Many people who have had a stroke can still close a hand but can't open it, because the flexor muscles stay tense. They need a passive, tendon-driven hand exoskeleton glove: cords open the four fingers, and the wearer closes them against the pull to grasp. It is for daily practice at home, about an hour at a time, with nothing to charge. The wearer sets and releases the pull with the other hand. The wrist must stay straight and the thumb spread, and the palm must be free to meet objects.

Each one is made to measure. The reference wearer has a left hand 190 mm long. The wrist is 59 x 45 mm, and the forearm 66 x 58 mm at 67 mm behind it. Finger links are 42/26/22 mm (index), 49/30/25 (middle), 46/29/25 (ring) and 36/22/18 (little). The end joints are 16 to 19 mm thick.

The maker is a university workshop with printers, a laser cutter, small machine tools, heat-forming and casting equipment and sewing machines. Its suppliers cover orthopaedic, textile, fastener and plastics goods.

| Need | Target or limit |
|---|---|
| Volume | 50 a year |
| Mass | 150 g at most |
| Pull on each finger as it opens, highest setting | 1.5 N at least |
| Pull on any finger in a full fist | 7 N at most |
| Bending left free | 60° at the knuckle, 80° at the middle joint |
| Object held | tennis ball, 0.06 kg |
| Squeeze round a finger | 5 kPa at most |
| Length behind the wrist, to free the elbow | 120 mm at most |
| Release | open fingers slack within 5 s, no tools |
| Heat | keeps its shape at 45 °C |

---

**What the fingers ask of the cords**

Two states set the sizes. With the hand open and the highest setting, each finger needs at least 1.5 N. In a full fist, no finger may feel more than 7 N. Between the two, a fist draws an estimated 73 to 85 mm of cord. A cord that doesn't stretch would lock the hand open, so each finger needs a long, soft spring.

**A rigid back, carried up the forearm**

A plain fabric glove with cords on its back is light, but it gives the cord a lever of only the finger's radius, 9 to 10.5 mm at the knuckle. It also leaves the wrist loose. A rigid shell can carry a bridge 35 to 42 mm ahead of the knuckles, where the cord leaves about 15 mm above their axes. The shell also holds the wrist straight and the thumb in a trough.

The shell could end at the wrist. In a fully wound fist the four cords pull about 23 N on the bridge, some 65 mm ahead of where the shell rests on the hand. Taken as straight down, that needs 23 x 65 / 61 = 25 N at a wrist strap. A cuff that closes as a ring under the forearm, about 157 mm behind the rest, needs 23 x 65 / 157 = 10 N. I take the cuff. Its rear rim slants, so it is short on the back of the arm and reaches about 105 mm behind the wrist on the palm side.

**Springs that fit on a hand**

Four steel springs with 80 mm of stroke would each be longer than the back of the hand once stretched. Wrapped elastane cord of 1 mm does the work in its own length. I specify 1.6 N built in, 1.8 N for each 100% of stretch, and 300% of working stretch. Free lengths are 64, 66, 76 and 70 mm, index to little.

Fully wound, an open finger's cord is stretched by 62 to 80%, so the least pull is 1.6 + 1.8 x 0.62 = 2.7 N. Friction in the guide leaves about 0.7 of that while the hand opens: 1.9 N. In a fist the index cord reaches about 260%: 1.6 + 1.8 x 2.6 = 6.3 N.

A cord twice as long would pull more evenly, but would need twice the take-up for the same opening pull, 66 to 90 mm. There are only 40 to 57 mm in front of the winder. So the elastic stops at the bridge or a little behind it, and 1.5 mm braided polyester links, which don't stretch, run on over the back of the hand. The knots between the two then stand still in a grasp and can't run into the guides.

**Two dials, two fingers each**

One winder for all four fingers can't give a tight pair more pull than a loose one. Four winders add two more at about 15 g each with screw and insert, which takes 125 g to 155 g, over the limit. Two bought lace dials, 31 mm across, serve index with middle and ring with little.

I allow 12.3 N for two fingers. On a 13 mm drum with 0.8 mm lace that is 12.3 x 6.9 = 85 N·mm, or 0.09 N·m, against the 0.3 N·m that I allow for a hard twist. A turn takes up 43 mm, so the 60 mm of range is 1.4 turns. Lifting a knob 3 mm frees its spool.

Each dial's toe slides forward under a printed hook, and one M5 screw holds its tail. The lace pulls the toe further under the hook. The hook and screw are about 36 mm apart, so a hard twist puts 0.3 / 0.036 = 8 N on each.

**The shell: one print to one hand**

At 50 a year, each to a different hand, a mould makes no sense. Splint sheet could be heat-formed over a cast, but guides, hooks and seats would have to be bonded on. A PLA print brings them all in one piece. It stands on its slanted rear rim, and only the undersides of the bars need supports.

The wall is 4 mm, and 3 mm in the thumb trough. The bridge is two bars of about 20 and 14 mm with an 8 mm slot between them. A rounded lip stiffens the front bar and carries the guides. Behind the bridge, a window about 40 mm long saves some 12 cm³ of plastic. The rails beside it carry the bridge's bending, so its rear corners have radii of 16 and 13 mm. With 12 N on every cord, I estimate 6 MPa across the layers, still to be tested with the sparse infill that the mass calls for.

Each guide is a passage 3 mm wide and 2.2 mm high, with floor and roof rounded to 3 mm, three times the cord's thickness. The cord meets no sharp edge as the finger folds.

**Holding a fingertip without strangling it**

A rigid thimble would fit one finger size only. I use wraps of 2 mm napped neoprene, cut to the finger's girth at both rims and at the end joint, and closed by a hook tab. Closed with 3% of stretch, at an assumed 0.5 MPa, a wrap presses near the fingertip with 0.03 x 0.5 x 2 / 7 = 0.0043 MPa, or 4.3 kPa. A plain cone from rim to rim would be about 1 mm too narrow over the end joint and press there with 9 to 13 kPa. Cut to the joint's girth, the wrap gives the thinnest joint 0.03 x 0.5 x 2 / 8.2 = 0.0037 MPa, or 3.7 kPa. The tab allows 2 mm less to 4 mm more girth.

The index and little cuffs are closed at the end and bear on the fingertip. The middle and ring cuffs leave the tip bare and hold by friction alone. On each cuff's back, a folded tape sleeve takes the cord to a stopper knot at its far end. That adds about 25 mm of working elastic where there is no other room for it.

**Soft goods**

Adhesive foam of 2 mm lines the cuff and the back of the hand. Hook-and-loop straps of 16, 15 and 14 mm hold wrist, palm and thumb. All pass through slots with rounded edges, so they stay on the shell when opened. The palm strap's ends lie on two adhesive hook pads, and it opens at the one on the thumb's side.

**Fitting and service**

The inserts go in hot, then the dials, liners, pads and straps. Loops, tabs and tips are sewn to the cuffs. With the shell on the wearer, the cords are led through the guides and tied at their free lengths, and each pair of fingers is balanced. A worn elastic is drawn out and a new one threaded through the same sleeve. With its screw out, a dial slides off for a new lace. There is no wiring.

**Check against the brief**

- Volume, 50 a year: met. That is about one shell a week, which one printer can make. The only forming tool is a ball-ended peg for the index tip.
- Mass: estimated at 125 g against 150 g, which needs a sparse infill in the shell's walls; printed solid, it would be over the limit. The saddles and longer cuffs named below come on top. To be tested on the scale.
- Opening pull: 1.9 N estimated against 1.5 N; to be tested with the bought cord.
- Fist pull: 6.3 N estimated against 7 N, but without the saddles. At the guides' friction of 0.2, a turn of 35° over a saddle can add 13%, which makes 7.1 N, so the new elastic named below must pull less in a fist; to be tested likewise, with the saddles on.
- Bending: missed. The cords leave 70° and 90° free. Past about 55° at the middle joint, though, the cord lies on the bare knuckle and opens the joint only while it stays on top. A soft, grooved saddle on each middle joint must keep it there and off the skin. Its groove and its hold on the finger have still to be worked out, and so has its height, since the open index and little fingers have this joint right under the front bar. In a wound fist the cord turns over it by about 90 - 55 = 35° and presses it down with 2 x 6.3 x sin 17.5° = 3.8 N; how the skin bears that, and what friction takes from the opening pull and adds to the fist pull, has to be tested.
- Tennis ball: to be tested. The wearer's fingers carry it, and the palm has only straps across it. Whether the 15 mm palm strap leaves the palm free enough must show in the same test; if not, it has to be narrower or moved.
- Squeeze: missed. As fitted, it is 4.3 kPa near the fingertip and 3.7 kPa over the thinnest end joint. But a tab closed 1 mm tighter adds 2% of stretch there, or 2.4 kPa, which makes about 6 kPa, and 2.3% near the fingertip, or 3.2 kPa, which makes about 7.5 kPa, so the cloth must give more round the finger for the same squeeze. Such a cloth also tightens less as a cuff slides up the finger, so it has to be worked out together with the cuff's length. On damp skin, a fully wound fist can also draw the open cuffs up to 8 mm along the finger, where they press harder until reseated.
- Length behind the wrist: met, about 105 mm against 120 mm.
- Release: to be timed. Two pulls slacken all four open fingers. In a fist, up to about 4 N stays on each.
- Heat: to be tested, with the cords fully wound. PLA softens not far above 45 °C, so the shell must not lie in a hot car. If it creeps under the pull, it needs a plastic that softens later.

The open cuffs are the weakest point. At 3% of stretch and a friction of 1, the middle one, 27.5 mm long and closed round 346° or 6.04 rad of the finger, holds an estimated 0.03 x 0.5 x 2 x 6.04 x 27.5 = 5.0 N against 6.0 N. The ring one holds 4.9 N against 5.3 N. The closed tips have the opposite fault: without friction, the index fingertip takes 6.3 N on 172 mm², or 37 kPa, in a wound fist, and the little finger's flat patch presses harder still. Short cuffs leave the fingers free, but neither fault can stay: the elastic's pull must rise less from open hand to fist, and the cuffs must be longer, both worked out for damp skin at the 3 to 4 kPa of the wraps and for the load left on the tips. That costs some room at the middle joint, where the saddles must fit too and 80° of bending stay free. The model below still lacks the saddles, the stretchier cloth and this new elastic and cuff length, and no wearer should get the glove before all of them are in. A wearer who needs more than about 2 N to open a finger needs stronger cords, and with them longer cuffs.

design.py (build123d, millimetres) builds the pieces and their assembly, and ends with product, the parts list, where each made piece names the folder of its shop programs. Its other words: bodies: what moves as one, the first standing still; joins: how the copies of a body hold; joints: a tree, each at 0 in the pose drawn; holds_by: the pair that keeps a setting, or hand, or load; stops: copies that meet at the end of a range; couples: gears, screws, belts and cables; cables: drawn only; order: each copy with the way it comes from, and how far; show: about six seconds of the product at work; stands: false if it is held, hung or bolted down; mounted: what a wall, door or bench holds; slack: loose by nature, but captive; slings: cloth or cord fast to two bodies; in_place: wound, tied or threaded where it sits; yearly: how many are made in a year; spec: the ratings, loads, sizes and flows of such a product; turn: leaves its place by turning; tools: tool points with their payload. Part 1 of 2:

FILE: design.py
"""Passive cord-driven hand exoskeleton, left hand: a printed shell, two bought lace dials and four finger cuffs."""
import math

from build123d import *


# The hand's frame: X toward the elbow, Y toward the thumb, Z out of the back of the hand, 0 in the wrist.
WRIST_HEIGHT = 58.2
WORN = Pos(0, 0, WRIST_HEIGHT) * Rot(90, 0, 0)

# Shell. Rows: x, little-finger side, thumb side, bottom, top, y of the crown, z of the thumb side, fullness
WALL, TROUGH_WALL = 4, 3
# The rims are drawn square; they are sanded round by hand at the fitting
SHELL_ROWS = [
    (-150, -44.5, 56.5, -30, 25, 6, -8, 2.8),
    (-121, -45.5, 56.5, -30, 27, 6, -8, 2.8),
    (-102, -49.5, 57, -30, 32, 6, -6, 2.9),
    (-82, -48.5, 57, -32, 30, 6, -6, 2.6),
    (-66, -47, 62, -36, 29, 6, -8, 2.4),
    (-49, -45, 71, -38, 30, 5, -11, 2.3),
    (-34, -43, 66, -37, 30.5, 3, -10, 2.2),
    (-19, -41, 53.5, -34, 31.5, 2, -7, 2.1),
    (-4, -39, 39, -31, 32, 0, -1, 2),
    (8, -39, 38.5, -32, 33, 0, 0, 2),
    (20, -41, 40.5, -32.5, 34.5, 0, 0, 2),
    (116, -57, 56, -38, 46.5, 0, 0, 2),
]
TROUGH_ROWS = [((-32, 38, -12), 15), ((-50, 54, -14), 17.5), ((-74, 68, -21), 15), ((-96, 71.2, -33), 12.3)]  # centre, radius
TROUGH_ARCS = [(50, 185), (50, 211), (50, 230), (50, 240)]  # from, to, in degrees round the thumb
# Outlines: corners with their radii. Bridge, slot and window are seen from the back, the rims from the side.
FRONT_EDGE = [(-129, 64), (-134, 54), (-138, 36), (-140.5, 12), (-138, -4), (-132, -18), (-123, -32), (-113, -44), (-102, -54)]
SLOT = [(-121.5, 47.5, 3.5), (-119.5, 5, 200), (-116.5, -20, 25), (-102, -39, 1.8), (-108.5, -17, 50), (-112, 8, 100), (-112, 47.5, 5)]
# The rear corners of the window carry the rails' bending, and have large radii under the palm strap's ends
WINDOW = [(-97, 44, 9), (-98.5, 20, 150), (-93, -28, 4), (-56, -31, 16), (-57, 8, 100), (-65, 50, 13)]
REAR_X, REAR_SLANT = 73, 40.5  # the rear rim: x at the arm's axis, and its lean
REAR_RIM = Plane(Pos(REAR_X, 0, 0) * Rot(0, -90 - REAR_SLANT, 0))  # the shell is printed standing on it
WING_RIM = [(10, -12, 60), (60, -18, 60), (86, -27, 8), (87, -60, 0)]  # the ring behind it bears on the forearm's palm side
ULNAR_RIM = [(-155, -60, 0), (-155, 14, 0), (-108, 14, 12), (-88, -10, 30)]
RADIAL_RIM = [(-155, -60, 0), (-155, -3, 0), (-130, -3, 3), (-122, 5, 20), (-68, 4, 12), (-54, -24, 14), (-24, -20, 30), (-9, -12, 20)]
TROUGH_LEAN = 10
TROUGH_TIP = [(-3, -16), (-0.8, -9), (-0.4, -3), (-0.4, 3), (-0.8, 7), (-2, 9.5), (-5, 12), (-10, 16)]  # along the thumb, and across it
TROUGH_EDGE = [(-54, 45), (-58.5, 58), (-61.5, 66), (-68.5, 73), (-79, 75), (-90, 74.5), (-97, 76), (-101, 81), (-102, 95)]
LIP_D, LIP_END_D, LIP_SUNK = 5.4, 5.6, 1.9
# Guides: x, y, and the heading toward the thumb. Each lies over its finger
GUIDES = {"index": (-130.5, 40.5, -2), "middle": (-134, 12, -10), "ring": (-127.5, -13, 5), "little": (-116, -32.5, -8)}
# The cord runs between a hollow floor and a roof, both rounded to 3 of its diameters, and meets no edge in a grasp
GUIDE_W, GUIDE_THROAT, GUIDE_DIP, GUIDE_R, GUIDE_HOLLOW, GUIDE_SUNK = 3, 2.2, 60, 3, 2, 2.9

# Liners
LINER_T, LINER_PROUD = 2, 3
SEAM_ANGLE, SEAM_GAP = 140, 1.2  # degrees round from the back, where the forearm liner's two ends meet
FOREARM_LINER_X = (SHELL_ROWS[-1][0], 10)
HAND_LINER_X, HAND_LINER_ANGLES = (-66, -2), (-64, 27)
HAND_LINER_EDGE = [(-80, -50, 0), (-57.5, -50, 0), (-59.5, 8, 100), (-66.5, 46, 0), (-80, 46, 0)]

# Dial seats on the cuff: the dial's toe goes under a hook, and one screw from outside holds its tail
DIAL_X, DIAL_ANGLE, SEAT_RISE, SEAT_W, PLAY = 28, 67, 1, 13, 0.2
HOOK_L, HOOK_W, HOOK_T = 4.8, 11, 1.8
SCREW_X, SCREW_THREAD, SCREW_HOLE, INSERT_D, INSERT_L = 21, 5, 5.5, 6, 4  # M5
SEAT_T = SEAT_RISE + WALL

# Lace dial, a bought unit; its spool is a plain drum, and its ratchet, clutch and detent stay undrawn. Z is its axis, from the underside of the base
BASE_T, BASE_D, TAIL_D, COLLAR_TOP, EDGE = 2, 26.8, 12, 4.5, 0.3
TOE_L, TOE_W, TOE_T = 2.6, 7, 1.5
HOUSING_D, HOUSING_BORE, HOUSING_TOP = 24, 21.4, 10.5
PORT_ANGLE, PORT_W, PORT_REACH, PORT_TOP, PORT_HOLE = 130, 5, 15, 6.5, 1.8
POST_D, DRUM_D, LIFT, LACE_D, LACE_Z = 6, 13, 3, 0.8, 4.3
KNOB_D, KNOB_FACE_D, KNOB_SKIRT_D, KNOB_Z, KNOB_WAIST, KNOB_TOP = 31, 15, 27.5, 7, 10, 14.5
NOTCHES, NOTCH_D, NOTCH_DEPTH = 48, 1.2, 0.3
CAP_D, CAP_SOCKET = 12, 1.5
POST_TOP = HOUSING_TOP + LIFT

# Hook-and-loop straps. Each is drawn as a straight tape; worn, it twists and lies flat on the shell
STRAP_T, PAD_T, PAD_W = 1.5, 1, 14
STRAP_W = {"wrist": 16, "palm": 15, "thumb": 14}
STRAP_PLACES = {"wrist": Pos(-1, 0, 0), "palm": Pos(-66, 0, 0) * Rot(0, 0, 5), "thumb": Pos(-86, 70.5, -26.5) * Rot(0, -31, -6)}
STRAP_PATHS = {  # the tape's middle, corner by corner with radii
    # sewn to a loop round the bar under its slot; it stays under the laces, and opens on the little finger's side
    "wrist": [(-33, 18.6, 0), (-40.1, 8.5, 27), (-40.1, -3.5, 2.5), (-34.2, -3, 2.5), (-31.5, -10.6, 2.5), (-37.3, -13.3, 2.5), (-41.7, -2.5, 10),
              (-41.7, 9, 28.6), (-32.5, 22.1, 15), (-16, 31.5, 32), (1, 34.3, 40), (22, 29.3, 40), (38, 15.3, 30), (43.5, -1, 22), (39.5, -14.5, 4),
              (0, -20.3, 40), (-38.3, -15, 4.5), (-43.3, -2.8, 11.6), (-43.3, 4.5, 30), (-42.4, 9, 0)],
    # woven through two slots and laid on its pad for good; it opens on the thumb's side
    "palm": [(-11, 30, 0), (-45.5, 22, 23), (-49.3, 4.3, 2.5), (-41.8, 4, 2.5), (-41.8, -3.7, 2.5), (-47.5, -4, 2.5), (-46, -11.5, 3), (-12, -15.3, 150),
             (30, -15, 25), (41, -9, 18), (47.5, -5, 15), (64.7, -4, 3), (62.5, 18, 32.5), (39.5, 28.2, 25), (30, 29, 0)],
    # woven through two slots in the trough; it closes on itself under the thumb
    "thumb": [(-11.8, -7.5, 0), (-8.3, -14.2, 7), (6.5, -15.3, 7), (12.2, -9.5, 2.5), (9.3, -5.5, 2.5), (10.4, -0.5, 2.5), (15.2, 2.3, 2.5), (11.3, 10.7, 9),
              (2.5, 14, 3.5), (-10.3, 7, 13), (-15, -4.8, 10), (-9.3, -15.7, 8.6), (5, -16.8, 8), (12.5, -21, 0)],
}
STRAP_SLOTS = {  # the middle of the wall in the strap's plane, and the slot's lean
    "wrist": [(-37, -3.3, 6)],
    "palm": [(-44.5, 4.2, -3), (-44.5, -3.8, 3)],
    "thumb": [(10.7, -7.4, -35), (12.5, 0.8, 10)],
}
SLOT_W, SLOT_SPARE, SLOT_EDGE_R = 3, 1.5, 2.6
HOOK_PADS = {"radial": (12, 6), "ulnar": (1, 3)}  # the corner of the palm strap that lies on it, and the depth of its bed

# Finger cuffs: where each begins before the end joint, where it ends after it, and where its loop's stitches begin
CUFFS = {"index": (5.5, 14.6, -4), "middle": (12, 15.5, -11), "ring": (9, 18, -9), "little": (8, 18.3, -4)}
# Each is a wrap of napped neoprene, rubber face in, cut to its finger's girth at both rims and at the end joint, and closed to 3 to 4 kPa
# (3% of stretch). The index and little cuffs bear on their tips. At a friction of 1 the middle one holds 5 N and the ring 4.9 N, and each
# over 1 N more for the first mm up the taper; on damp skin, at 0.5, a wound fist seats them up to 8 further, of the 13 before the guide
CLOTH_T, CLOTH_SUNK = 2, 0.2  # closed, a wrap presses into the skin: only its inside is drawn so much deeper, and the cloth to cut is still 2 thick
# Where each wrap opens, clear of the finger's pad, in degrees round from the back toward the little finger
CUFF_OPENINGS = {"index": -120, "middle": 95, "ring": 95, "little": 95}
# A hook tab is sewn to one end and grips the nap of the other: it sets the girth from 2 less to 4 more, or frees the finger
CUFF_GAP, TAB_SEWN, TAB_HOOKED = 14, 22, 45  # degrees
TAB_T, TAB_INSET = 1, 1
# The loop's tape is folded to a flat sleeve. The cord slides in at the eye, and ends in a knot on the inner fold, under the hood
LOOP_W, LOOP_T, LOOP_R, LOOP_SEWN, LOOP_OUT = 8, 0.5, 1, 20, 6
LOOP_TUCK, LOOP_HOOD, HOOD_DROOP = 12, 7, 5  # the tape's inner and outer ends
LOOP_HOLE, LOOP_HOLE_PITCH, LOOP_SEAT_Z = 1.6, 3.2, 1.8  # two folds are pierced, once for the cord and once for its tail
LOOP_ROLL = {"index": 0, "middle": 6, "ring": 0, "little": -4}  # toward the little finger
LOOP_SUNK = 0.2  # a row of stitches along each edge shuts the sleeve and draws it into the nap, deepest over the joint; the hood stays open at its sides

# Cords: a lace loop from each dial, and for each finger a doubled black link that doesn't stretch and a white elastic cord
LINK_D, LINK_KNOT_D, ELASTIC_D, ELASTIC_KNOT_D = 1.5, 3.4, 1, 3.2
ELASTIC_BUILT_IN, ELASTIC_RATE = 1.6, 1.8  # N that its wrap holds in the core, and N for each 100% of stretch
ELASTIC_FREE = {"index": 64, "middle": 66, "ring": 76, "little": 70}  # unstretched, from knot to knot
TAIL_OUT = {"index": 5, "middle": 11, "ring": 11, "little": 4}  # the spare end, led back out of the loop for retying
# In a loop's frame: the cord's stopper knot, and the crowns of the inner and rear folds
CUFF_KNOT = Vector(LOOP_SEWN - LOOP_T, -LOOP_HOLE_PITCH / 2, LOOP_T + ELASTIC_KNOT_D / 2)
KNOT_SEAT = Vector(CUFF_KNOT.X - ELASTIC_KNOT_D / 2, 0, LOOP_SEAT_Z)
LOOP_EYE = Vector(-LOOP_OUT - LOOP_R - LOOP_T, 0, LOOP_T + LOOP_R)
WHITE_CORD = "#f4f2ea plastic"
SIDES = {"radial": 1, "ulnar": -1}
SERVES = {"radial": ("index", "middle"), "ulnar": ("ring", "little")}
HITCHES = {"radial": (-38.5, 41, 27.5), "ulnar": (-22, -36.5, 22.5)}  # where the link cords hang in the lace
HITCH_ROLL = {"radial": 0, "ulnar": -90}  # which way the knot's end stands
LACE_BOWS = {"radial": ([(-26, 44.5, 22)], [(-27, 38, 26.7)]), "ulnar": ([], [])}  # where each half of a lace spreads behind the hitch
LINK_KNOTS = {"index": (-61, 42.5, 29.5), "middle": (-62, 34, 32), "ring": (-62, -30, 29.5), "little": (-48, -39, 23)}  # each closes its link to a loop
KNOTS = {"index": (-104, 44, 28), "middle": (-112.5, 20.5, 33), "ring": (-89.5, -26.5, 31.5), "little": (-76, -34.5, 28)}  # link cord to white cord
OVER_BARS = {
    "index": [(-109, 43.3, 27.3)],
    "middle": [(-117, 18.7, 32)],
    "ring": [(-106, -23, 31), (-118, -18.5, 27.5)],
    "little": [(-99, -35, 27.5), (-108, -33.8, 26.5)],
}
# Lace paid out and wound in. It runs out at its knots in the spool while every white knot is still 6 or more from its guide
TAKE_UP = {"radial": (-15, 45), "ulnar": (-27, 33)}
HITCH_RUNS = {"radial": (1, 0, -0.12), "ulnar": (1, -0.14, -0.07)}  # toward the dial

HAND_ROWS = [
    (-106, -22, 38, 6, 19, 10, 12, 2.2),
    (-92, -37, 45, -6, 21, 8, 4, 2.6),
    (-76, -39, 46, -11, 22, 6, 2, 2.6),
    (-56, -37, 43, -15, 23.3, 5, 0, 2.3),
    (-30, -34, 38, -21, 24.7, 2, 0, 2.1),
    (-4, -31, 28, -19, 26, -1, 2, 2.1),
    (30, -32, 26, -21, 28, -2, 4, 2.1),
    (67, -37, 29.5, -28, 30, -3, 3, 2),
    (90, -40, 31, -30.7, 32, -3, 3, 2),
    (118, -43, 33, -32, 34, -4, 4, 2),
]
WRIST_X, WRIST_PEG_D, WRIST_PEG_L = -2, 20, 15
THUMB_ROWS = [((-20, 18, -5), 13), ((-49, 47, -18), 13), ((-73, 65.5, -22.5), 11.3), ((-90, 70.2, -29.7), 9.2)]
# knuckle, splay of the first link and of the other two, link lengths, radii at the three joints and the tip
FINGERS = {
    "index": ((-89, 32, 4.5), (-8, -2), (42, 26, 22), (10.5, 9.5, 9.3, 7.4)),
    "middle": ((-94, 10, 8), (-3, 7), (49, 30, 25), (10.5, 9.7, 9.3, 7.7)),
    "ring": ((-89, -10.5, 7), (3, 9), (46, 29, 25), (9.8, 8.8, 8.5, 6.8)),
    "little": ((-81, -28.5, 4), (6, 9), (36, 22, 18), (9, 8.4, 8.2, 6.8)),
}
FLEX = (70, 90, 25)  # knuckle, middle joint, end joint inside its cuff
JOINT_RIM, JOINT_PLAY = 0.8, 0.05


def between(rows, x):
    """The row at x, on smooth curves through the given rows."""
    k = max(0, min(sum(r[0] <= x for r in rows) - 1, len(rows) - 2))
    rate = lambda i: [(b - a) / (rows[i + 1][0] - rows[i][0]) for a, b in zip(rows[i], rows[i + 1])]
    slope = lambda i: [2 * p * q / (p + q) if p * q > 0 else 0 for p, q in zip(rate(max(i - 1, 0)), rate(min(i, len(rows) - 2)))]
    h = rows[k + 1][0] - rows[k][0]
    t = (x - rows[k][0]) / h
    return [(1 + 2 * t) * (1 - t) ** 2 * a + t * (1 - t) ** 2 * h * p + t * t * (3 - 2 * t) * b + t * t * (t - 1) * h * q
            for a, b, p, q in zip(rows[k], rows[k + 1], slope(k), slope(k + 1))]


def on_rows(rows, x, angle):
    _, y0, y1, z0, z1, crown, side, n = between(rows, x)
    s, c = math.sin(math.radians(angle)), math.cos(math.radians(angle))
    k, mid = (abs(s) ** n + abs(c) ** n) ** (-1 / n), side * (1 + s) / 2
    return Vector(x, crown + k * s * (y1 - crown if s > 0 else crown - y0), mid + k * c * (z1 - mid if c > 0 else mid - z0))


def outward(x, angle, rows=SHELL_ROWS):
    along = on_rows(rows, x + 0.5, angle) - on_rows(rows, x - 0.5, angle)
    return along.cross(on_rows(rows, x, angle + 1) - on_rows(rows, x, angle - 1)).normalized()


def spot(x, angle, inset=0, rows=SHELL_ROWS):
    """The point at x, so many degrees round from the back toward the thumb, and inset under the outer face."""
    n = outward(x, angle, rows)
    return on_rows(rows, x, angle) - Vector(0, n.Y, n.Z) * (inset / (1 - n.X ** 2))


def steps(a, b, count):
    return [a + (b - a) * k / count for k in range(count + 1)]


def first_where(passed, low, high):
    for _ in range(24):
        low, high = (low, (low + high) / 2) if passed((low + high) / 2) else ((low + high) / 2, high)
    return low


def lofted(ribs):
    curves = [Edge.make_spline(list(rib), parameters=list(range(len(rib)))) for rib in ribs]
    return Shell.make_loft([Wire([curve]) for curve in sorted(curves, key=lambda c: -(c @ 0).X)]).face()


def ruling(xs, angle, inset=WALL):
    """A straight line along the inside of the shell, between points where two sections run alike: flat foam lies on such lines."""
    run = lambda x, a: spot(x, a + 0.5, inset) - spot(x, a - 0.5, inset)
    first = run(xs[0], angle)
    return spot(xs[0], angle, inset), spot(xs[1], first_where(lambda a: run(xs[1], a).cross(first).X > 0, angle - 45, angle + 45), inset)


def body(rows, xs, inset=0):
    ribs = [Edge.make_spline([spot(x, a, inset, rows) for a in range(-180, 180, 15)], periodic=True, parameters=list(range(25))) for x in xs]
    return Solid.make_loft([Wire([rib]) for rib in ribs])


def stations(rows):
    """Planes square to the curve through the rows' centres."""
    path = Edge.make_spline([Vector(centre) for centre, _ in rows])
    ways = [path.tangent_at(path.param_at_point(centre)) for centre, _ in rows]
    return [Plane(centre, x_dir=Vector(0, 0, 1).cross(way), z_dir=way) for (centre, _), way in zip(rows, ways)]


def tube(rows, inset=0):
    return Solid.make_loft([Wire.make_circle(r - inset, at) for at, (_, r) in zip(stations(rows), rows)])


def prism(plane, corners, length):
    with BuildPart() as cutter:
        with BuildSketch(plane) as outline:
            Polygon(*[c[:2] for c in corners], align=None)
            for u, v, radius in corners:
                if radius:
                    fillet(outline.vertices().sort_by_distance((u, v, 0))[0], radius)
        extrude(amount=length, dir=plane.z_dir)
    return cutter.part


def swept_edge(plane, curve, far_x, length):
    """All that lies between a curve and far_x."""
    with BuildPart() as cutter:
        with BuildSketch(plane):
            with BuildLine():
                Spline(*curve)
                Polyline(curve[-1], (far_x, curve[-1][1]), (far_x, curve[0][1]), curve[0])
            make_face()
        extrude(amount=length, dir=plane.z_dir)
    return cutter.part


def trimmed(face, *cutters):
    for cutter in cutters:
        face = Compound([face]).cut(cutter).faces().sort_by(SortBy.AREA)[-1]
    return face


def behind_rim(proud):
    return Pos(proud, 0, 0) * REAR_RIM.location * Solid.make_box(200, 200, 100, Plane((-100, -100, -100)))


def angle_at(x, y):
    """How far round from the back the shell's face lies over (x, y)."""
    return first_where(lambda angle: on_rows(SHELL_ROWS, x, angle).Y > y, -90, 90)


def over(x, y, height=0):
    """The point that stands so high over the shell's back at (x, y)."""
    angle = angle_at(x, y)
    return spot(x, angle) + outward(x, angle) * height


def guide(finger):
    """The plane where a guide's floor leaves the back of the bar; X points to the finger and Z out of the shell."""
    x, y, heading = GUIDES[finger]
    n, ahead = outward(x, angle_at(x, y)), Vector(polar(1, 180 - heading))
    return Plane(over(x, y), x_dir=ahead - n * ahead.dot(n), z_dir=n)


def past_floor(distance):
    """The point so far from the axis of a guide's floor, toward its roof."""
    z, x = polar(distance, GUIDE_DIP)
    return Vector(x, 0, z - GUIDE_SUNK)


def guide_way():
    """The room that a guide leaves for its cord."""
    roof, reach = past_floor(2 * GUIDE_R + GUIDE_THROAT) - Vector(GUIDE_R, 0, GUIDE_R), 2 * LIP_D
    corners = [(0, WALL, 0), (roof.X, WALL, 0), (roof.X, roof.Z, GUIDE_R), (roof.X + reach, roof.Z, 0), (roof.X + reach, -2 * WALL, 0), (0, -2 * WALL, 0)]
    with BuildPart() as room:
        add(prism(Plane.XZ.offset(-GUIDE_W / 2), corners, GUIDE_W))
        with BuildSketch(Plane.XY.offset(-GUIDE_SUNK)):
            Rectangle(GUIDE_R + GUIDE_HOLLOW, GUIDE_W + 2 * PLAY, align=(Align.MIN, Align.CENTER))
            with Locations((GUIDE_R + GUIDE_HOLLOW, 0)):
                Circle(GUIDE_HOLLOW, mode=Mode.SUBTRACT)
        revolve(axis=Axis((0, 0, -GUIDE_SUNK), (0, 1, 0)), mode=Mode.SUBTRACT)
    return room.part


def dial_seat(side):
    """Z is the dial's axis and X points to its screw; side 1 is the thumb's."""
    angle = side * DIAL_ANGLE
    n = outward(DIAL_X, angle)
    return Plane(spot(DIAL_X, angle) + n * SEAT_RISE, x_dir=spot(DIAL_X + 1, angle) - spot(DIAL_X - 1, angle), z_dir=n)


ROUND_THE_ARM = steps(SEAM_ANGLE + SEAM_GAP / 2 - 360, SEAM_ANGLE - SEAM_GAP / 2, 24)
SHELL_XS = steps(SHELL_ROWS[0][0], SHELL_ROWS[-1][0], 32)


def polar(radius, angle):
    return radius * math.cos(math.radians(angle)), radius * math.sin(math.radians(angle))


def tape_bends(path):
    """For each corner of a tape: the angle that it turns, left positive, and its middle radius."""
    headings = [math.degrees(math.atan2(b[1] - a[1], b[0] - a[0])) for a, b in zip(path, path[1:])]
    return [((b - a + 180) % 360 - 180, corner[2]) for a, b, corner in zip(headings, headings[1:], path[1:])]


def tape_flats(path):
    """The straight lengths between a tape's bends."""
    taken = [0, *(radius * math.tan(math.radians(abs(turn) / 2)) for turn, radius in tape_bends(path)), 0]
    return [math.dist(a[:2], b[:2]) - p - q for a, b, p, q in zip(path, path[1:], taken, taken[1:])]


def band(plane, start, way, flats, bends, faces, width):
    """Straights and bends from a start, with two faces that lie so far to their left."""
    with BuildPart() as strip:
        with BuildSketch(plane):
            with BuildLine():
                ends = []
                for left in faces:
                    first = run = PolarLine(start + way.rotate(Axis.Z, 90) * left, flats[0], direction=way)
                    for (turn, radius), flat in zip(bends, flats[1:]):
                        bend = JernArc(run @ 1, run % 1, radius - left * math.copysign(1, turn), turn)
                        run = PolarLine(bend @ 1, flat, direction=bend % 1)
                    ends.append((first @ 0, run @ 1))
                for pair in zip(*ends):
                    Line(*pair)
            make_face()
        extrude(amount=width / 2, both=True)
    return strip.part


def tape(path, faces, width):
    """A band along a path of corners."""
    start, second = (Vector(corner[:2]) for corner in path[:2])
    return band(Plane.YZ, start, (second - start).normalized(), tape_flats(path), tape_bends(path), faces, width)


def under_palm_strap(side, depth, thickness):
    """A layer under the bend of the palm strap that lies on a hook pad."""
    k = HOOK_PADS[side][0]
    path = STRAP_PATHS["palm"][k - 1:k + 2]
    ends = [Vector(end[:2]) + (Vector(path[1][:2]) - Vector(end[:2])).normalized() * (flat - PLAY) for end, flat in zip(path[::2], tape_flats(path))]
    return tape([(ends[0].X, ends[0].Y, 0), path[1], (ends[1].X, ends[1].Y, 0)], (STRAP_T / 2 + depth + thickness, STRAP_T / 2 + depth), PAD_W)


def strap_slot(strap, y, z, lean):
    """The room that a slot leaves for its strap; it widens toward both faces of the wall."""
    length, reach, waist = STRAP_W[strap] + SLOT_SPARE, WALL - 0.5, SLOT_W / 2 - SLOT_EDGE_R * (math.sqrt(2) - 1)
    corners = [(way * u, way * (waist + abs(u)), 0 if u else SLOT_EDGE_R) for way in (1, -1) for u in (reach, 0, -reach)]
    return STRAP_PLACES[strap] * Pos(-length / 2, y, z) * Rot(lean, 0, 0) * prism(Plane.YZ, corners, length)


def plate_face():
    back = Plane.XY.offset(8)
    return trimmed(
        body(SHELL_ROWS, SHELL_XS).faces().sort_by(SortBy.AREA)[-1],
        swept_edge(Plane.XY.offset(-50), FRONT_EDGE, -160, 100),
        behind_rim(WALL + 1),
        prism(Plane.XZ, ULNAR_RIM + WING_RIM, 70),
        prism(Plane.XZ.offset(-90), RADIAL_RIM + WING_RIM, 90),
        prism(back, SLOT, 40),
        prism(back, WINDOW, 40),
        tube(TROUGH_ROWS, TROUGH_WALL - 0.5))


def trough_face():
    tip = stations(TROUGH_ROWS)[-1]
    arcs = [Wire([Edge.make_circle(r, at, *arc)]) for at, (_, r), arc in zip(stations(TROUGH_ROWS), TROUGH_ROWS, TROUGH_ARCS)]
    return trimmed(
        Shell.make_loft(arcs).face(),
        swept_edge(Plane.XY.rotated((-TROUGH_LEAN, 0, 0)).offset(-25), TROUGH_EDGE, -130, 80),
        swept_edge(Plane(tip.origin, x_dir=tip.z_dir, z_dir=tip.x_dir).offset(-20), TROUGH_TIP, 10, 40),
        body(SHELL_ROWS, SHELL_XS[8:19], WALL - 0.5))


def make_shell():
    """Plate and thumb trough, drawn in the hand's frame and then stood on the rear rim."""
    plate, trough, cord_way = plate_face(), trough_face(), guide_way()
    beds = [STRAP_PLACES["palm"] * under_palm_strap(side, PAD_T, depth) for side, (_, depth) in HOOK_PADS.items()]
    slots = [strap_slot(strap, *slot) for strap in STRAP_SLOTS for slot in STRAP_SLOTS[strap]]
    front = plate.edges().sort_by(Axis.X)[0]
    lip = [Plane(front @ t - plate.normal_at(front @ t) * LIP_SUNK, x_dir=plate.normal_at(front @ t), z_dir=front % t) for t in steps(0.01, 0.99, 14)]
    with BuildPart() as shell:
        # neither wall stands into the other's room at the thumb's root
        add(thicken(plate, -WALL, mode=Mode.PRIVATE) - tube(TROUGH_ROWS, TROUGH_WALL - PLAY))
        add(thicken(trough, -TROUGH_WALL, mode=Mode.PRIVATE) - body(SHELL_ROWS, SHELL_XS[8:19], WALL - 2 * PLAY))
        # the lip that stiffens the front bar and carries the guides, with a ball at each end to blunt the corner
        for section in lip:
            with BuildSketch(section):
                Circle(LIP_D / 2)
        loft()
        with Locations(lip[0], lip[-1]):
            Sphere(LIP_END_D / 2)
        with Locations(*[guide(finger) for finger in FINGERS]):
            add(cord_way, mode=Mode.SUBTRACT)
        # beds on which the hook pads lie parallel to the palm strap
        add(beds)
        # the straps' slots, with rounded edges
        add(slots, mode=Mode.SUBTRACT)
        # flat seats for the dials
        for side in SIDES.values():
            seat, nose = dial_seat(side), BASE_D / 2 + PLAY
            with BuildSketch(seat):
                with Locations(((SCREW_X - nose) / 2, 0)):
                    SlotCenterToCenter(SCREW_X + nose, SEAT_W)
            extrude(amount=1 - SEAT_T)
            # the hook that holds the toe down and keeps the dial from turning, and the hole for the insert
            with BuildSketch(seat):
                with Locations((-nose, 0)):
                    RectangleRounded(HOOK_L, HOOK_W, 1, align=(Align.MAX, Align.CENTER))
            extrude(amount=TOE_T + PLAY + HOOK_T)
            with BuildSketch(seat):
                with Locations((-nose, 0)):
                    Rectangle(2 * TOE_L, TOE_W + 2 * PLAY)
            extrude(amount=TOE_T + PLAY, mode=Mode.SUBTRACT)
            with Locations(seat * Pos(SCREW_X, 0, 0)):
                Hole(INSERT_D / 2, SEAT_T + 1)
    with BuildPart() as standing:
        add(REAR_RIM.location.inverse() * shell.part)
        Box(200, 200, 50, align=(Align.CENTER, Align.CENTER, Align.MAX), mode=Mode.SUBTRACT)
    return standing.part


def forearm_liner_face():
    return trimmed(
        lofted(zip(*[ruling(FOREARM_LINER_X, angle) for angle in ROUND_THE_ARM])),
        behind_rim(LINER_PROUD),
        prism(Plane.XZ.offset(-70), [(0, -60, 0), (0, -11, 0), *WING_RIM[1:]], 140))


def make_forearm_liner():
    with BuildPart() as liner:
        thicken(forearm_liner_face(), -LINER_T)
    return liner.part


def hand_liner_face():
    return trimmed(
        lofted(zip(*[ruling(HAND_LINER_X, angle) for angle in steps(*HAND_LINER_ANGLES, 12)])),
        prism(Plane.XY, HAND_LINER_EDGE, 40))


def make_hand_liner():
    with BuildPart() as liner:
        thicken(hand_liner_face(), -LINER_T)
    return liner.part


def make_strap(strap):
    return tape(STRAP_PATHS[strap], (STRAP_T / 2, -STRAP_T / 2), STRAP_W[strap])


def make_hook_pad(side):
    return STRAP_PLACES["palm"] * under_palm_strap(side, 0, PAD_T)


def port_planes():
    """Planes across the two lace ports; Z points out of the dial."""
    return [Plane((0, 0, LACE_Z), x_dir=(*polar(1, a + 90), 0), z_dir=(*polar(1, a), 0)) for a in (PORT_ANGLE, -PORT_ANGLE)]


def make_dial_housing():
    """The fixed part of a lace dial: base with toe and tail, housing, ports and centre cap."""
    with BuildPart() as housing:
        with BuildSketch():
            lean = math.degrees(math.acos((BASE_D - TAIL_D) / 2 / SCREW_X))
            big, small = Vector(polar(BASE_D / 2, lean)), Vector(polar(TAIL_D / 2, lean)) + Vector(SCREW_X, 0)
            with BuildLine():
                ThreePointArc(big, (-BASE_D / 2, 0), (big.X, -big.Y))
                Line((big.X, -big.Y), (small.X, -small.Y))
                ThreePointArc((small.X, -small.Y), (SCREW_X + TAIL_D / 2, 0), small)
                Line(small, big)
            make_face()
            with Locations((SCREW_X, 0)):
                Circle(SCREW_HOLE / 2, mode=Mode.SUBTRACT)
        extrude(amount=BASE_T)
        with BuildSketch():  # the toe
            RectangleRounded(BASE_D / 2 + TOE_L, TOE_W, 1, align=(Align.MAX, Align.CENTER))
        extrude(amount=TOE_T)
        chamfer(housing.faces().sort_by(Axis.X)[0].edges().sort_by(Axis.Z)[-1], EDGE)
        with BuildSketch(Plane.XZ):
            collar, outside, cap = BASE_D / 2, HOUSING_D / 2, CAP_D / 2
            Polygon((0, BASE_T), (collar, BASE_T), (collar, COLLAR_TOP - EDGE), (collar - EDGE, COLLAR_TOP), (outside, COLLAR_TOP), (outside, HOUSING_TOP),
                    (POST_D / 2, HOUSING_TOP), (POST_D / 2, POST_TOP), (cap, POST_TOP), (cap, KNOB_TOP - EDGE), (cap - EDGE, KNOB_TOP), (0, KNOB_TOP), align=None)
        revolve(axis=Axis.Z)
        with BuildSketch(Plane.XY.offset(BASE_T)):
            with PolarLocations(PORT_REACH - 3, 2, PORT_ANGLE, 2 * (360 - 2 * PORT_ANGLE)):
                RectangleRounded(6, PORT_W, 1.2)
        extrude(amount=PORT_TOP - BASE_T)
        with BuildSketch(Plane.XY.offset(BASE_T)):  # the spool's room
            Circle(HOUSING_BORE / 2)
            Circle(POST_D / 2, mode=Mode.SUBTRACT)
        extrude(amount=HOUSING_TOP - BASE_T, mode=Mode.SUBTRACT)
        for port in port_planes():
            with Locations(port.offset(PORT_REACH)):
                CounterSinkHole(PORT_HOLE / 2, PORT_HOLE / 2 + 0.5, depth=6, counter_sink_angle=90)
        with BuildSketch(Plane.XY.offset(KNOB_TOP)):
            RegularPolygon(CAP_SOCKET / 2, 6, major_radius=False)
        extrude(amount=-CAP_SOCKET, mode=Mode.SUBTRACT)
    return housing.part


def make_knob():
    r, bore, skirt, well = KNOB_D / 2, POST_D / 2 + PLAY / 4, HOUSING_D / 2 + PLAY, CAP_D / 2 + PLAY
    with BuildPart() as knob:
        with BuildSketch(Plane.XZ):
            with BuildLine():
                Polyline((KNOB_SKIRT_D / 2, KNOB_Z), (skirt, KNOB_Z), (skirt, HOUSING_TOP), (DRUM_D / 2, HOUSING_TOP), (DRUM_D / 2, BASE_T + PLAY),
                         (bore, BASE_T + PLAY), (bore, HOUSING_TOP), (well, HOUSING_TOP), (well, KNOB_TOP), (KNOB_FACE_D / 2, KNOB_TOP))
                Spline((KNOB_FACE_D / 2, KNOB_TOP), (r, KNOB_WAIST), tangents=((1, 0), (0, -1)))
                TangentArc((r, KNOB_WAIST), (KNOB_SKIRT_D / 2, KNOB_Z), tangent=(0, -1))
            make_face()
        revolve(axis=Axis.Z)
        with BuildSketch():
            with PolarLocations(r + NOTCH_D / 2 - NOTCH_DEPTH, NOTCHES, 180 / NOTCHES):
                Circle(NOTCH_D / 2)
        extrude(amount=KNOB_TOP, mode=Mode.SUBTRACT)
    return knob.part


def make_mounting_screw():  # ISO 7045 M5 x 6
    with BuildPart() as screw:
        with BuildSketch(Plane.XZ):
            with BuildLine():
                Polyline((0, 3.7), (0, -6), (1.9, -6), (2.5, -5.4), (2.5, 0), (4.75, 0), (4.75, 1.5))
                TangentArc((0, 3.7), (4.75, 1.5), tangent=(1, 0))
            make_face()
        revolve(axis=Axis.Z)
        for plane in (Plane.XZ, Plane.YZ):
            with BuildSketch(plane):
                Polygon((-2.6, 3.8), (-0.8, 1), (0.8, 1), (2.6, 3.8), align=None)
            extrude(amount=0.55, both=True, mode=Mode.SUBTRACT)
    return screw.part


def make_insert():  # heat-set insert M5 x 4
    with BuildPart() as insert:
        with BuildSketch():
            Circle(INSERT_D / 2)
            Circle(SCREW_THREAD / 2, mode=Mode.SUBTRACT)
        extrude(amount=-INSERT_L)
    return insert.part


def finger_joints(finger):
    """Knuckle, middle joint and end joint: X runs to the fingertip, and the finger bends about Y."""
    knuckle, (first, rest), lengths, _ = FINGERS[finger]
    places = [Pos(knuckle) * Rot(0, 0, 180 + first)]
    places.append(places[0] * Pos(lengths[0], 0, 0) * Rot(0, 0, rest - first))
    return places + [places[1] * Pos(lengths[1], 0, 0)]


def joint_room(place, link, half_width, ahead):
    """What a link leaves free at a joint: all on the other side, and the crease on the palm side."""
    way, crease = (1 if ahead else -1), 30 * math.tan(math.radians(FLEX[link] / 2))
    corners = [(0, 30, 0), (0, 0, 0), (-way * crease, -30, 0), (way * 40, -30, 0), (way * 40, 30, 0)]
    return place * prism(Plane.XZ.offset(-half_width), corners, 2 * half_width)


def make_phalanx(finger, link):
    _, (first, rest), lengths, radii = FINGERS[finger]
    length, r0, r1 = lengths[link], radii[link], radii[link + 1]
    with BuildPart() as phalanx:
        with BuildSketch():
            with BuildLine():
                if link < 2:
                    Polyline((0, 0), (0, r0), (length + 3, r1), (length + 3, 0), close=True)
                else:
                    Polyline((length, 0), (0, 0), (0, r0), (length - r1, r1))
                    RadiusArc((length - r1, r1), (length, 0), r1)
            make_face()
        revolve(axis=Axis.X)
        add(joint_room(Pos(JOINT_PLAY, 0, 0), link, 15, False), mode=Mode.SUBTRACT)
        Sphere(r0 - JOINT_RIM + JOINT_PLAY, rotation=(90, 0, 0), mode=Mode.SUBTRACT)
        if link < 2:
            add(joint_room(Pos(length, 0, 0) * Rot(0, 0, (rest - first) * (link == 0)), link + 1, 15, True), mode=Mode.SUBTRACT)
            with Locations((length, 0, 0)):
                Sphere(r1 - JOINT_RIM, rotation=(90, 0, 0))
    return phalanx.part


def make_hand():
    tip = stations(THUMB_ROWS)[-1]
    with BuildPart() as hand:
        add(body(HAND_ROWS, steps(HAND_ROWS[0][0], WRIST_X, 10)))
        add(tube(THUMB_ROWS))
        with Locations(tip.offset(-0.5)):
            Sphere(THUMB_ROWS[-1][1] - 0.1)
        for finger, (_, _, _, radii) in FINGERS.items():
            crease, top = 30 * math.tan(math.radians(FLEX[0] / 2)), radii[0] + 0.2
            room = [(0, top, 0), (0, 0, 0), (-crease, -30, 0), (40, -30, 0), (40, top, 0)]
            add(finger_joints(finger)[0] * prism(Plane.XZ.offset(-radii[0] - 2.5), room, 2 * radii[0] + 5), mode=Mode.SUBTRACT)
        for finger, (knuckle, _, _, radii) in FINGERS.items():
            with Locations(finger_joints(finger)[0]):
                Sphere(radii[0] - JOINT_RIM, rotation=(90, 0, 0))
        with BuildSketch(Plane.YZ.offset(WRIST_X)):
            Circle(WRIST_PEG_D / 2)
        extrude(amount=-WRIST_PEG_L - 1, mode=Mode.SUBTRACT)
    return hand.part


def make_forearm():
    with BuildPart() as forearm:
        add(body(HAND_ROWS, steps(WRIST_X, HAND_ROWS[-1][0], 8)))
        with BuildSketch(Plane.YZ.offset(WRIST_X)):
            Circle(WRIST_PEG_D / 2 + 0.02)
        extrude(amount=-WRIST_PEG_L)
    return forearm.part


def cuff_radius(finger, x):
    """Inside of a cuff as it is cut, x past the end joint: two cones that meet at the joint's own girth."""
    _, _, lengths, radii = FINGERS[finger]
    if x < 0:
        return radii[2] - (radii[1] - radii[2]) * x / lengths[1]
    return radii[2] - (radii[2] - radii[3]) * x / (lengths[2] - radii[3])


def cuff_taper(finger):
    return math.atan(cuff_radius(finger, 0) - cuff_radius(finger, 1))


def on_cuff(finger, x, height):
    """Length and radius of the point so high over a cuff's inside."""
    return Vector(x, cuff_radius(finger, x)) + Vector(math.sin(cuff_taper(finger)), math.cos(cuff_taper(finger))) * height


def cuff_layer(finger):
    """A cuff's rims, the heights of its faces, and the angles of its ends."""
    before, after, _ = CUFFS[finger]
    return (-before, after), (-CLOTH_SUNK, CLOTH_T), (CUFF_OPENINGS[finger] + CUFF_GAP / 2, CUFF_OPENINGS[finger] + 360 - CUFF_GAP / 2)


def tab_layer(finger):
    """The same for its tab, whose free end points to the finger's back."""
    (before, after, _), opening = CUFFS[finger], CUFF_OPENINGS[finger]
    ends = (opening + math.copysign(CUFF_GAP / 2 + TAB_SEWN, opening), opening - math.copysign(CUFF_GAP / 2 + TAB_HOOKED, opening))
    return (TAB_INSET - before, after - TAB_INSET), (CLOTH_T, CLOTH_T + TAB_T), sorted(ends)


def wrap(finger, rims, heights, ends):
    (rear, front), (inside, outside) = rims, heights
    corners = [(x, inside) for x in (rear, 0, front)] + [(x, outside) for x in (front, 0, rear)]
    with BuildPart() as cloth:
        with BuildSketch(Plane.XY.rotated((90 - ends[1], 0, 0))):
            Polygon(*[on_cuff(finger, *corner) for corner in corners], align=None)
        revolve(axis=Axis.X, revolution_arc=ends[1] - ends[0])
    return cloth.part


def make_cuff(finger):
    return wrap(finger, *cuff_layer(finger))


def make_tab(finger):
    return wrap(finger, *tab_layer(finger))


def make_index_tip():
    """The cap that closes the index cuff."""
    with BuildPart() as cap:
        with BuildSketch():
            r = cuff_radius("index", CUFFS["index"][1])
            Circle(r + CLOTH_T)
            Circle(r, mode=Mode.SUBTRACT)
            Rectangle(2 * r, 2 * r, align=(Align.MIN, Align.MIN), mode=Mode.INTERSECT)
        revolve(axis=Axis.X)
    return cap.part


def make_little_tip():
    """The patch that closes the little finger's cuff."""
    with BuildPart() as patch:
        with BuildSketch(Plane.YZ):
            Circle(cuff_radius("little", CUFFS["little"][1]) + CLOTH_T)
        extrude(amount=CLOTH_T)
    return patch.part


def loop_run():
    """The middle of the loop's tape from its inner end: start, straights, and the folds of seat, eye and hood as for tape_bends."""
    eye, hood = LOOP_R + LOOP_T / 2, (ELASTIC_KNOT_D + LOOP_T) / 2
    seat = LOOP_EYE.Z + eye - KNOT_SEAT.Z
    fold = KNOT_SEAT.X - seat - LOOP_T / 2
    flats = [LOOP_TUCK, fold + LOOP_OUT, LOOP_OUT + LOOP_SEWN, LOOP_HOOD]
    return Vector(fold - LOOP_TUCK, KNOT_SEAT.Z - seat), flats, [(180, seat), (180, eye), (180 + HOOD_DROOP, hood)]


def make_cuff_loop():
    start, flats, folds = loop_run()
    folded = band(Plane.XZ, start, Vector(1, 0), flats, folds, (LOOP_T / 2, -LOOP_T / 2), LOOP_W)
    with BuildPart() as loop:
        add(folded)
        for crown in (KNOT_SEAT, LOOP_EYE):
            with BuildSketch(Plane(crown, x_dir=(0, 1, 0), z_dir=(1, 0, 0))):
                with GridLocations(LOOP_HOLE_PITCH, 0, 2, 1):
                    Circle(LOOP_HOLE / 2)
            extrude(amount=LOOP_R + LOOP_T, both=True, mode=Mode.SUBTRACT)
    return loop.part


def loop_place(finger):
    x = CUFFS[finger][2]
    fall = cuff_radius(finger, x) - cuff_radius(finger, x + LOOP_SEWN)
    lean = Rot(0, math.degrees(math.atan(fall / LOOP_SEWN)), 0)
    return finger_joints(finger)[2] * Rot(-LOOP_ROLL[finger], 0, 0) * Pos(x, 0, cuff_radius(finger, x)) * lean * Pos(0, 0, CLOTH_T - LOOP_SUNK)


def in_loop(finger, point):
    return (loop_place(finger) * Pos(point)).position


def make_knot(d, across):
    """Three turns of a cord, and its end."""
    turn = d + 0.2
    with BuildPart() as knot:
        with BuildSketch():
            with GridLocations(d, 0, 3, 1):
                with Locations((0, (across - turn) / 2)):
                    Circle(turn / 2)
            Rectangle(3 * d, (across - turn) / 2, align=(Align.CENTER, Align.MIN))
        revolve(axis=Axis.X)
        Cylinder(d / 2, across, rotation=(70, 0, 0), align=(Align.CENTER, Align.CENTER, Align.MIN))
    return knot.part


def at(place, point=(0, 0, 0)):
    """A point of the hand's frame, or of a place in it, in the product's frame."""
    return [round(v, 3) for v in (WORN * place * Pos(point)).position]


def way(place, direction):
    return [round(v, 5) for v in (WORN * place * Pos(direction)).position - (WORN * place).position]


def cord(d, finish, points):
    """A cable through (body, point) pairs, running smoothly from each to the next."""
    spots = [Vector(point) for _, point in points]
    legs = [(b - a).normalized() for a, b in zip(spots, spots[1:])]
    ways = [(a + b).normalized() for a, b in zip(legs[:1] + legs, legs + legs[-1:])]
    return {"d": d, "finish": finish, "through": [[body, at(HAND, p), way(HAND, w)] for (body, _), p, w in zip(points, spots, ways)]}


def lace_ends(side):
    """The two halves of a dial's lace: off the drum, through a port to the hitch."""
    ends = []
    for port, bow in zip((PORT_ANGLE, -PORT_ANGLE), LACE_BOWS[side]):
        on_drum, in_port = ((SEATS[side] * Pos(*polar(radius, port), LACE_Z)).position for radius in ((DRUM_D + LACE_D) / 2, PORT_REACH))
        ahead = [*bow, HITCHES[side]]
        straight = in_port + (Vector(ahead[0]) - in_port).normalized() * 4 * LACE_D
        points = [(f"{side} knob", on_drum), ("frame", in_port), ("frame", straight), *((f"{side} hitch", p) for p in ahead)]
        ends.append(cord(LACE_D, "black plastic", points))
    return ends


def link_cords(side, finger):
    """A link is a loop from the hitch to the white knot: one strand runs straight through, and the other has the knot that closes it."""
    hitch, black, white = (f"{side} hitch", HITCHES[side]), (f"{finger} black knot", LINK_KNOTS[finger]), (f"{finger} white knot", KNOTS[finger])
    plain = [(body, Vector(p) + Vector(0, LINK_D, 0)) for body, p in (hitch, white)]
    return [cord(LINK_D, "black fabric", run) for run in ([hitch, black], [black, white], plain)]


def elastic_points(finger):
    """From its knot over the bars, through the guide and along the cuff's loop to the knot at its far end."""
    throat, roof = past_floor(GUIDE_R + GUIDE_THROAT / 2), past_floor(2 * GUIDE_R + GUIDE_THROAT)
    through = [guide(finger).from_local_coords(p) for p in ((0, 0, ELASTIC_D), throat, roof - Vector(0, 0, GUIDE_R + ELASTIC_D))]
    aside = Vector(0, CUFF_KNOT.Y, 0)
    sleeve = [in_loop(finger, p) for p in (LOOP_EYE + aside, KNOT_SEAT + aside - Vector(LOOP_R, 0, 0), CUFF_KNOT)]
    return [(f"{finger} white knot", KNOTS[finger]), *(("frame", p) for p in OVER_BARS[finger] + through), *((f"{finger} end", p) for p in sleeve)]


def elastic_cords(finger):
    """The white cord, and its slack tail, which lies beside it in the loop."""
    aside, back = Vector(0, -CUFF_KNOT.Y, 0), Vector(-1, 0, 0)
    tail = [CUFF_KNOT, CUFF_KNOT + aside, KNOT_SEAT + aside, KNOT_SEAT + aside + back * LOOP_R, LOOP_EYE + aside, LOOP_EYE + aside + back * TAIL_OUT[finger]]
    return [cord(ELASTIC_D, WHITE_CORD, points) for points in (elastic_points(finger), [(f"{finger} end", in_loop(finger, p)) for p in tail])]


def link_way(finger):
    """The way that a white knot goes as the dial winds."""
    return (Vector(LINK_KNOTS[finger]) - Vector(KNOTS[finger])).normalized()


def link_sway(side, finger):
    """How a black knot goes sideways of its hitch for each mm of take-up, as the link swings into line."""
    share = math.dist(HITCHES[side], LINK_KNOTS[finger]) / math.dist(HITCHES[side], KNOTS[finger])
    return (link_way(finger) - Vector(HITCH_RUNS[side]).normalized()) * share

HAND = Location()
SEATS = {side: dial_seat(sign).location for side, sign in SIDES.items()}
JOINTS = {finger: finger_joints(finger) for finger in FINGERS}

if __name__ == "__main__":
    dials = [WORN * seat for seat in SEATS.values()]
    housing, knob, screw, insert = make_dial_housing(), make_knob(), make_mounting_screw(), make_insert()
    loop, white_knot, black_knot = make_cuff_loop(), make_knot(ELASTIC_D, ELASTIC_KNOT_D), make_knot(LINK_D, LINK_KNOT_D)
    assembly = Compound(children=[
        WORN * REAR_RIM.location * make_shell(),  # Shell-1
        WORN * make_forearm_liner(),  # Forearm liner-1
        WORN * make_hand_liner(),  # Hand liner-1
        WORN * make_hook_pad("radial"),  # Radial hook pad-1
        WORN * make_hook_pad("ulnar"),  # Ulnar hook pad-1
        WORN * STRAP_PLACES["wrist"] * make_strap("wrist"),  # Wrist strap-1
        WORN * STRAP_PLACES["palm"] * make_strap("palm"),  # Palm strap-1
        WORN * STRAP_PLACES["thumb"] * make_strap("thumb"),  # Thumb strap-1
        *[dial * housing for dial in dials],  # Dial housing
        *[dial * knob for dial in dials],  # Knob
        *[dial * Pos(SCREW_X, 0, BASE_T) * screw for dial in dials],  # Mounting screw
        *[dial * Pos(SCREW_X, 0, 0) * insert for dial in dials],  # Insert
        WORN * JOINTS["index"][2] * make_cuff("index"),  # Index cuff-1
        WORN * JOINTS["middle"][2] * make_cuff("middle"),  # Middle cuff-1
        WORN * JOINTS["ring"][2] * make_cuff("ring"),  # Ring cuff-1
        WORN * JOINTS["little"][2] * make_cuff("little"),  # Little cuff-1
        WORN * JOINTS["index"][2] * make_tab("index"),  # Index tab-1
        WORN * JOINTS["middle"][2] * make_tab("middle"),  # Middle tab-1
        WORN * JOINTS["ring"][2] * make_tab("ring"),  # Ring tab-1
        WORN * JOINTS["little"][2] * make_tab("little"),  # Little tab-1
        WORN * JOINTS["index"][2] * Pos(CUFFS["index"][1], 0, 0) * make_index_tip(),  # Index tip-1
        WORN * JOINTS["little"][2] * Pos(CUFFS["little"][1], 0, 0) * make_little_tip(),  # Little tip-1
        *[WORN * loop_place(finger) * loop for finger in FINGERS],  # Cuff loop
        *[WORN * Pos(KNOTS[finger]) * white_knot for finger in FINGERS],  # Elastic knot
        *[WORN * loop_place(finger) * Pos(CUFF_KNOT) * Rot(200, 0, 0) * white_knot for finger in FINGERS],  # Cuff knot
        *[WORN * Pos(LINK_KNOTS[finger]) * Rot(-20, 0, 0) * black_knot for finger in FINGERS],  # Link knot
        *[WORN * Pos(HITCHES[side]) * Rot(HITCH_ROLL[side], 0, 0) * black_knot for side in SIDES],  # Hitch
        WORN * make_forearm(),  # Forearm-1
        WORN * make_hand(),  # Hand-1
        WORN * JOINTS["index"][0] * make_phalanx("index", 0),  # Index first link-1
        WORN * JOINTS["index"][1] * make_phalanx("index", 1),  # Index middle link-1
        WORN * JOINTS["index"][2] * make_phalanx("index", 2),  # Index end link-1
        WORN * JOINTS["middle"][0] * make_phalanx("middle", 0),  # Middle first link-1
        WORN * JOINTS["middle"][1] * make_phalanx("middle", 1),  # Middle middle link-1
        WORN * JOINTS["middle"][2] * make_phalanx("middle", 2),  # Middle end link-1
        WORN * JOINTS["ring"][0] * make_phalanx("ring", 0),  # Ring first link-1
        WORN * JOINTS["ring"][1] * make_phalanx("ring", 1),  # Ring middle link-1
        WORN * JOINTS["ring"][2] * make_phalanx("ring", 2),  # Ring end link-1
        WORN * JOINTS["little"][0] * make_phalanx("little", 0),  # Little first link-1
        WORN * JOINTS["little"][1] * make_phalanx("little", 1),  # Little middle link-1
        WORN * JOINTS["little"][2] * make_phalanx("little", 2),  # Little end link-1
    ])

LINKS, KNUCKLES = ("first", "middle", "end"), ("knuckle", "middle joint", "end joint")
DIALS = {"radial": 1, "ulnar": 2}
NUMBER = {finger: k for k, finger in enumerate(FINGERS, 1)}
MM_A_DEGREE = math.radians((DRUM_D + LACE_D) / 2)
WEARER = {"bought": "jointed fitting hand, left, 190 long, standing in for the wearer", "prop": True, "finish": "#d9a184 plastic", "material": "HDPE"}
HAND_COPIES = ["Hand-1", *(f"{finger.title()} {link} link-1" for finger in FINGERS for link in LINKS)]
LACE_DIAL = {"bought": "lace dial 31, Boa type, screw-on: ratchet winch with toothed clutch, pull to release, 0.8 lace", "material": "PA6-GF30", "finish": "black plastic"}
ELASTANE = f"nylon-wrapped elastane cord {ELASTIC_D} mm, {ELASTIC_BUILT_IN} N built in, {ELASTIC_RATE} N per 100%, 300% working stretch"
BRAID = f"pre-stretched braided polyester cord {LINK_D} mm"
CORDS = [(side, finger) for side in SIDES for finger in SERVES[side]]


def made(name, material, finish):
    return {name: {"folder": name.lower().replace(" ", "_"), "material": material, "finish": finish}}


def grasp(*angles):
    return {f"{finger} {joint}": angle for finger in FINGERS for joint, angle in zip(KNUCKLES, angles)}


def both_dials(move, value):
    return {f"{side} dial.{move}": value for side in SIDES}


def dial_steps(side):
    """The dial comes down behind its hook, and slides forward under it."""
    n, seat = DIALS[side], SEATS[side]
    up = {"from": way(seat, (0, 0, 1)), "travel": 20}
    return [{"put": [f"Insert-{n}"], **up},
            {"put": [f"Dial housing-{n}", f"Knob-{n}"], "path": [way(seat, (TOE_L + 1, 0, 0)), way(seat, (0, 0, 20))]},
            {"put": [f"Mounting screw-{n}"], **up}]


def cuff_steps(finger):
    name, ahead = finger.title(), {"from": way(JOINTS[finger][2], (1, 0, 0)), "travel": 40}
    steps = [{"put": [f"{name} cuff-1"]}, {"put": [f"Cuff loop-{NUMBER[finger]}"], "from": way(loop_place(finger), (0, 0, 1)), "travel": 10}]
    steps += [{"put": [f"{name} tab-1"], "from": way(JOINTS[finger][2] * Rot(-CUFF_OPENINGS[finger], 0, 0), (0, 0, 1)), "travel": 10}]
    steps += [{"put": [f"{name} tip-1"], **ahead}] * (finger in ("index", "little"))
    return [{"group": f"{finger} cuff", "steps": steps}, {"put": [f"@{finger} cuff"], **ahead}]


product = {
    "name": "Passive cord-driven hand exoskeleton",
    "yearly": 50,
    "pieces": {
        **made("Shell", "PLA", "#17181a plastic"),
        **made("Forearm liner", "foam", "#e6dcc0 foam"),
        **made("Hand liner", "foam", "#e6dcc0 foam"),
        **made("Wrist strap", "fabric", "black fabric"),
        **made("Palm strap", "fabric", "black fabric"),
        **made("Thumb strap", "fabric", "black fabric"),
        **made("Index cuff", "fabric", "black fabric"),
        **made("Middle cuff", "fabric", "black fabric"),
        **made("Ring cuff", "fabric", "black fabric"),
        **made("Little cuff", "fabric", "black fabric"),
        **made("Index tab", "fabric", "black fabric"),
        **made("Middle tab", "fabric", "black fabric"),
        **made("Ring tab", "fabric", "black fabric"),
        **made("Little tab", "fabric", "black fabric"),
        **made("Index tip", "fabric", "black fabric"),
        **made("Little tip", "fabric", "black fabric"),
        **made("Cuff loop", "fabric", "black fabric"),
        "Dial housing": {**LACE_DIAL, "grams": 6},
        "Knob": {**LACE_DIAL, "grams": 6},
        # The screw goes in with a drop of removable thread locker; with it out, the dial slides off for a new lace
        "Mounting screw": {"bought": "ISO7045 M5x6", "finish": "stainless steel"},
        "Insert": {"bought": "INSERT M5x4", "finish": "brass"},
        "Radial hook pad": {"bought": "self-adhesive moulded hook tape, cut to 14 x 33", "material": "fabric", "finish": "black fabric"},
        "Ulnar hook pad": {"bought": "self-adhesive moulded hook tape, cut to 14 x 25", "material": "fabric", "finish": "black fabric"},
        # Only the cord is bought; each knot is tied in it at the fitting
        "Elastic knot": {"bought": f"{ELASTANE}, knot at {min(ELASTIC_FREE.values())} to {max(ELASTIC_FREE.values())} free length", "material": "fabric", "finish": WHITE_CORD},
        "Cuff knot": {"bought": f"{ELASTANE}, stopper knot", "material": "fabric", "finish": WHITE_CORD},
        "Link knot": {"bought": f"{BRAID}, knot", "material": "fabric", "finish": "black fabric"},
        "Hitch": {"bought": f"{BRAID}, hitch", "material": "fabric", "finish": "black fabric"},
        **{copy[:-2]: WEARER for copy in HAND_COPIES},
        "Forearm": {**WEARER, "bought": "forearm of the fitting hand"},
    },
    "bodies": {
        "frame": ["Shell-1", "Hand-1", "Forearm-1"],
        **{f"{side} knob": [f"Knob-{n}"] for side, n in DIALS.items()},
        **{f"{side} hitch": [f"Hitch-{n}"] for side, n in DIALS.items()},
        **{f"{finger} black knot": [f"Link knot-{n}"] for finger, n in NUMBER.items()},
        **{f"{finger} white knot": [f"Elastic knot-{n}"] for finger, n in NUMBER.items()},
        **{f"{finger} {link}": [f"{finger.title()} {link} link-1"] for finger in FINGERS for link in LINKS[:2]},
        **{f"{finger} end": [f"{finger.title()} end link-1", f"{finger.title()} cuff-1", f"{finger.title()} tab-1", f"Cuff loop-{n}", f"Cuff knot-{n}"]
           + [f"{finger.title()} tip-1"] * (finger in ("index", "little")) for finger, n in NUMBER.items()},
    },
    "joins": [
        *[[f"{name}-1", "Shell-1", "glue"] for name in ("Forearm liner", "Hand liner", "Radial hook pad", "Ulnar hook pad")],
        ["Wrist strap-1", "Shell-1", "sew"],  # its loop round the bar, box-stitched over 22
        *[[f"{name} strap-1", "Shell-1", "tie"] for name in ("Palm", "Thumb")],  # each is woven through its two slots
        *[[f"Insert-{n}", "Shell-1", "press"] for n in DIALS.values()],  # with a hot tip
        *[[f"Cuff loop-{n}", f"{finger.title()} cuff-1", "sew"] for finger, n in NUMBER.items()],
        *[[f"{finger.title()} tab-1", f"{finger.title()} cuff-1", "sew"] for finger in FINGERS],
        *[[f"Cuff knot-{n}", f"Cuff loop-{n}", "tie"] for n in NUMBER.values()],  # the cord is laced through both holes of the inner fold
        # Its tab draws a cuff snug round the finger
        *[[f"{finger.title()} cuff-1", f"{finger.title()} end link-1", "clamp"] for finger in FINGERS],
        ["Forearm-1", "Hand-1", "press"],
        ["Index tip-1", "Index cuff-1", "sew"],
        ["Little tip-1", "Little cuff-1", "sew"],
    ],
    "joints": [
        # A knob turns clockwise only, and the dial's own ratchet and detent hold it. Lace pays out with the knob out, from the free spool
        *[{"name": f"{side} dial", "type": "turn-slide", "on": "frame", "moves": f"{side} knob", "at": at(SEATS[side], (0, 0, HOUSING_TOP)),
           "axis": way(SEATS[side], (0, 0, 1)), "range": {"slide": [0, LIFT], "turn": [round(-mm / MM_A_DEGREE) for mm in TAKE_UP[side][::-1]]},
           "holds_by": [f"Knob-{n}", f"Dial housing-{n}"]} for side, n in DIALS.items()],
        # Hitches and knots have no guide: they hang in the taut cords, move along them and ride over the palm strap
        *[{"name": f"{side} take-up", "type": "slide", "on": "frame", "moves": f"{side} hitch", "at": at(HAND, HITCHES[side]),
           "axis": way(HAND, Vector(HITCH_RUNS[side]).normalized()), "range": list(TAKE_UP[side]), "slack": True} for side in SIDES],
        *[{"name": f"{finger} link sway", "type": "slide", "on": f"{side} hitch", "moves": f"{finger} black knot", "at": at(HAND, LINK_KNOTS[finger]),
           "axis": way(HAND, link_sway(side, finger).normalized()), "range": [round(mm * link_sway(side, finger).length, 1) for mm in TAKE_UP[side]],
           "slack": True} for side, finger in CORDS],
        *[{"name": f"{finger} take-up", "type": "slide", "on": "frame", "moves": f"{finger} white knot", "at": at(HAND, KNOTS[finger]),
           "axis": way(HAND, link_way(finger)), "range": list(TAKE_UP[side]), "slack": True} for side, finger in CORDS],
        # The wearer's own joints: the muscles close them and the elastic cords open them
        *[{"name": f"{finger} {KNUCKLES[k]}", "type": "hinge", "on": f"{finger} {LINKS[k - 1]}" if k else "frame", "moves": f"{finger} {LINKS[k]}",
           "at": at(JOINTS[finger][k]), "axis": way(JOINTS[finger][k], (0, 1, 0)), "range": [0, FLEX[k]], "holds_by": "hand"} for finger in FINGERS for k in range(3)],
    ],
    "stops": [{"joint": f"{side} dial.slide", "at": end, "between": [f"Knob-{n}", f"Dial housing-{n}"]} for side, n in DIALS.items() for end in (0, LIFT)],
    "couples": [  # the first ratio is that of the lace's first layer
        *[{"follows": f"{side} take-up", "drive": f"{side} dial.turn", "ratio": -MM_A_DEGREE, "cable": True} for side in SIDES],
        # The links don't stretch: their knots go as far as the hitch, and stand still in a grasp
        *[{"follows": f"{finger} {name}", "drive": f"{side} take-up", "ratio": ratio, "cable": True}
          for side, finger in CORDS for name, ratio in (("link sway", round(link_sway(side, finger).length, 2)), ("take-up", 1))],
    ],
    "slings": [[f"{finger.title()} cuff-1", f"{finger} end", f"{finger} middle"] for finger in FINGERS],
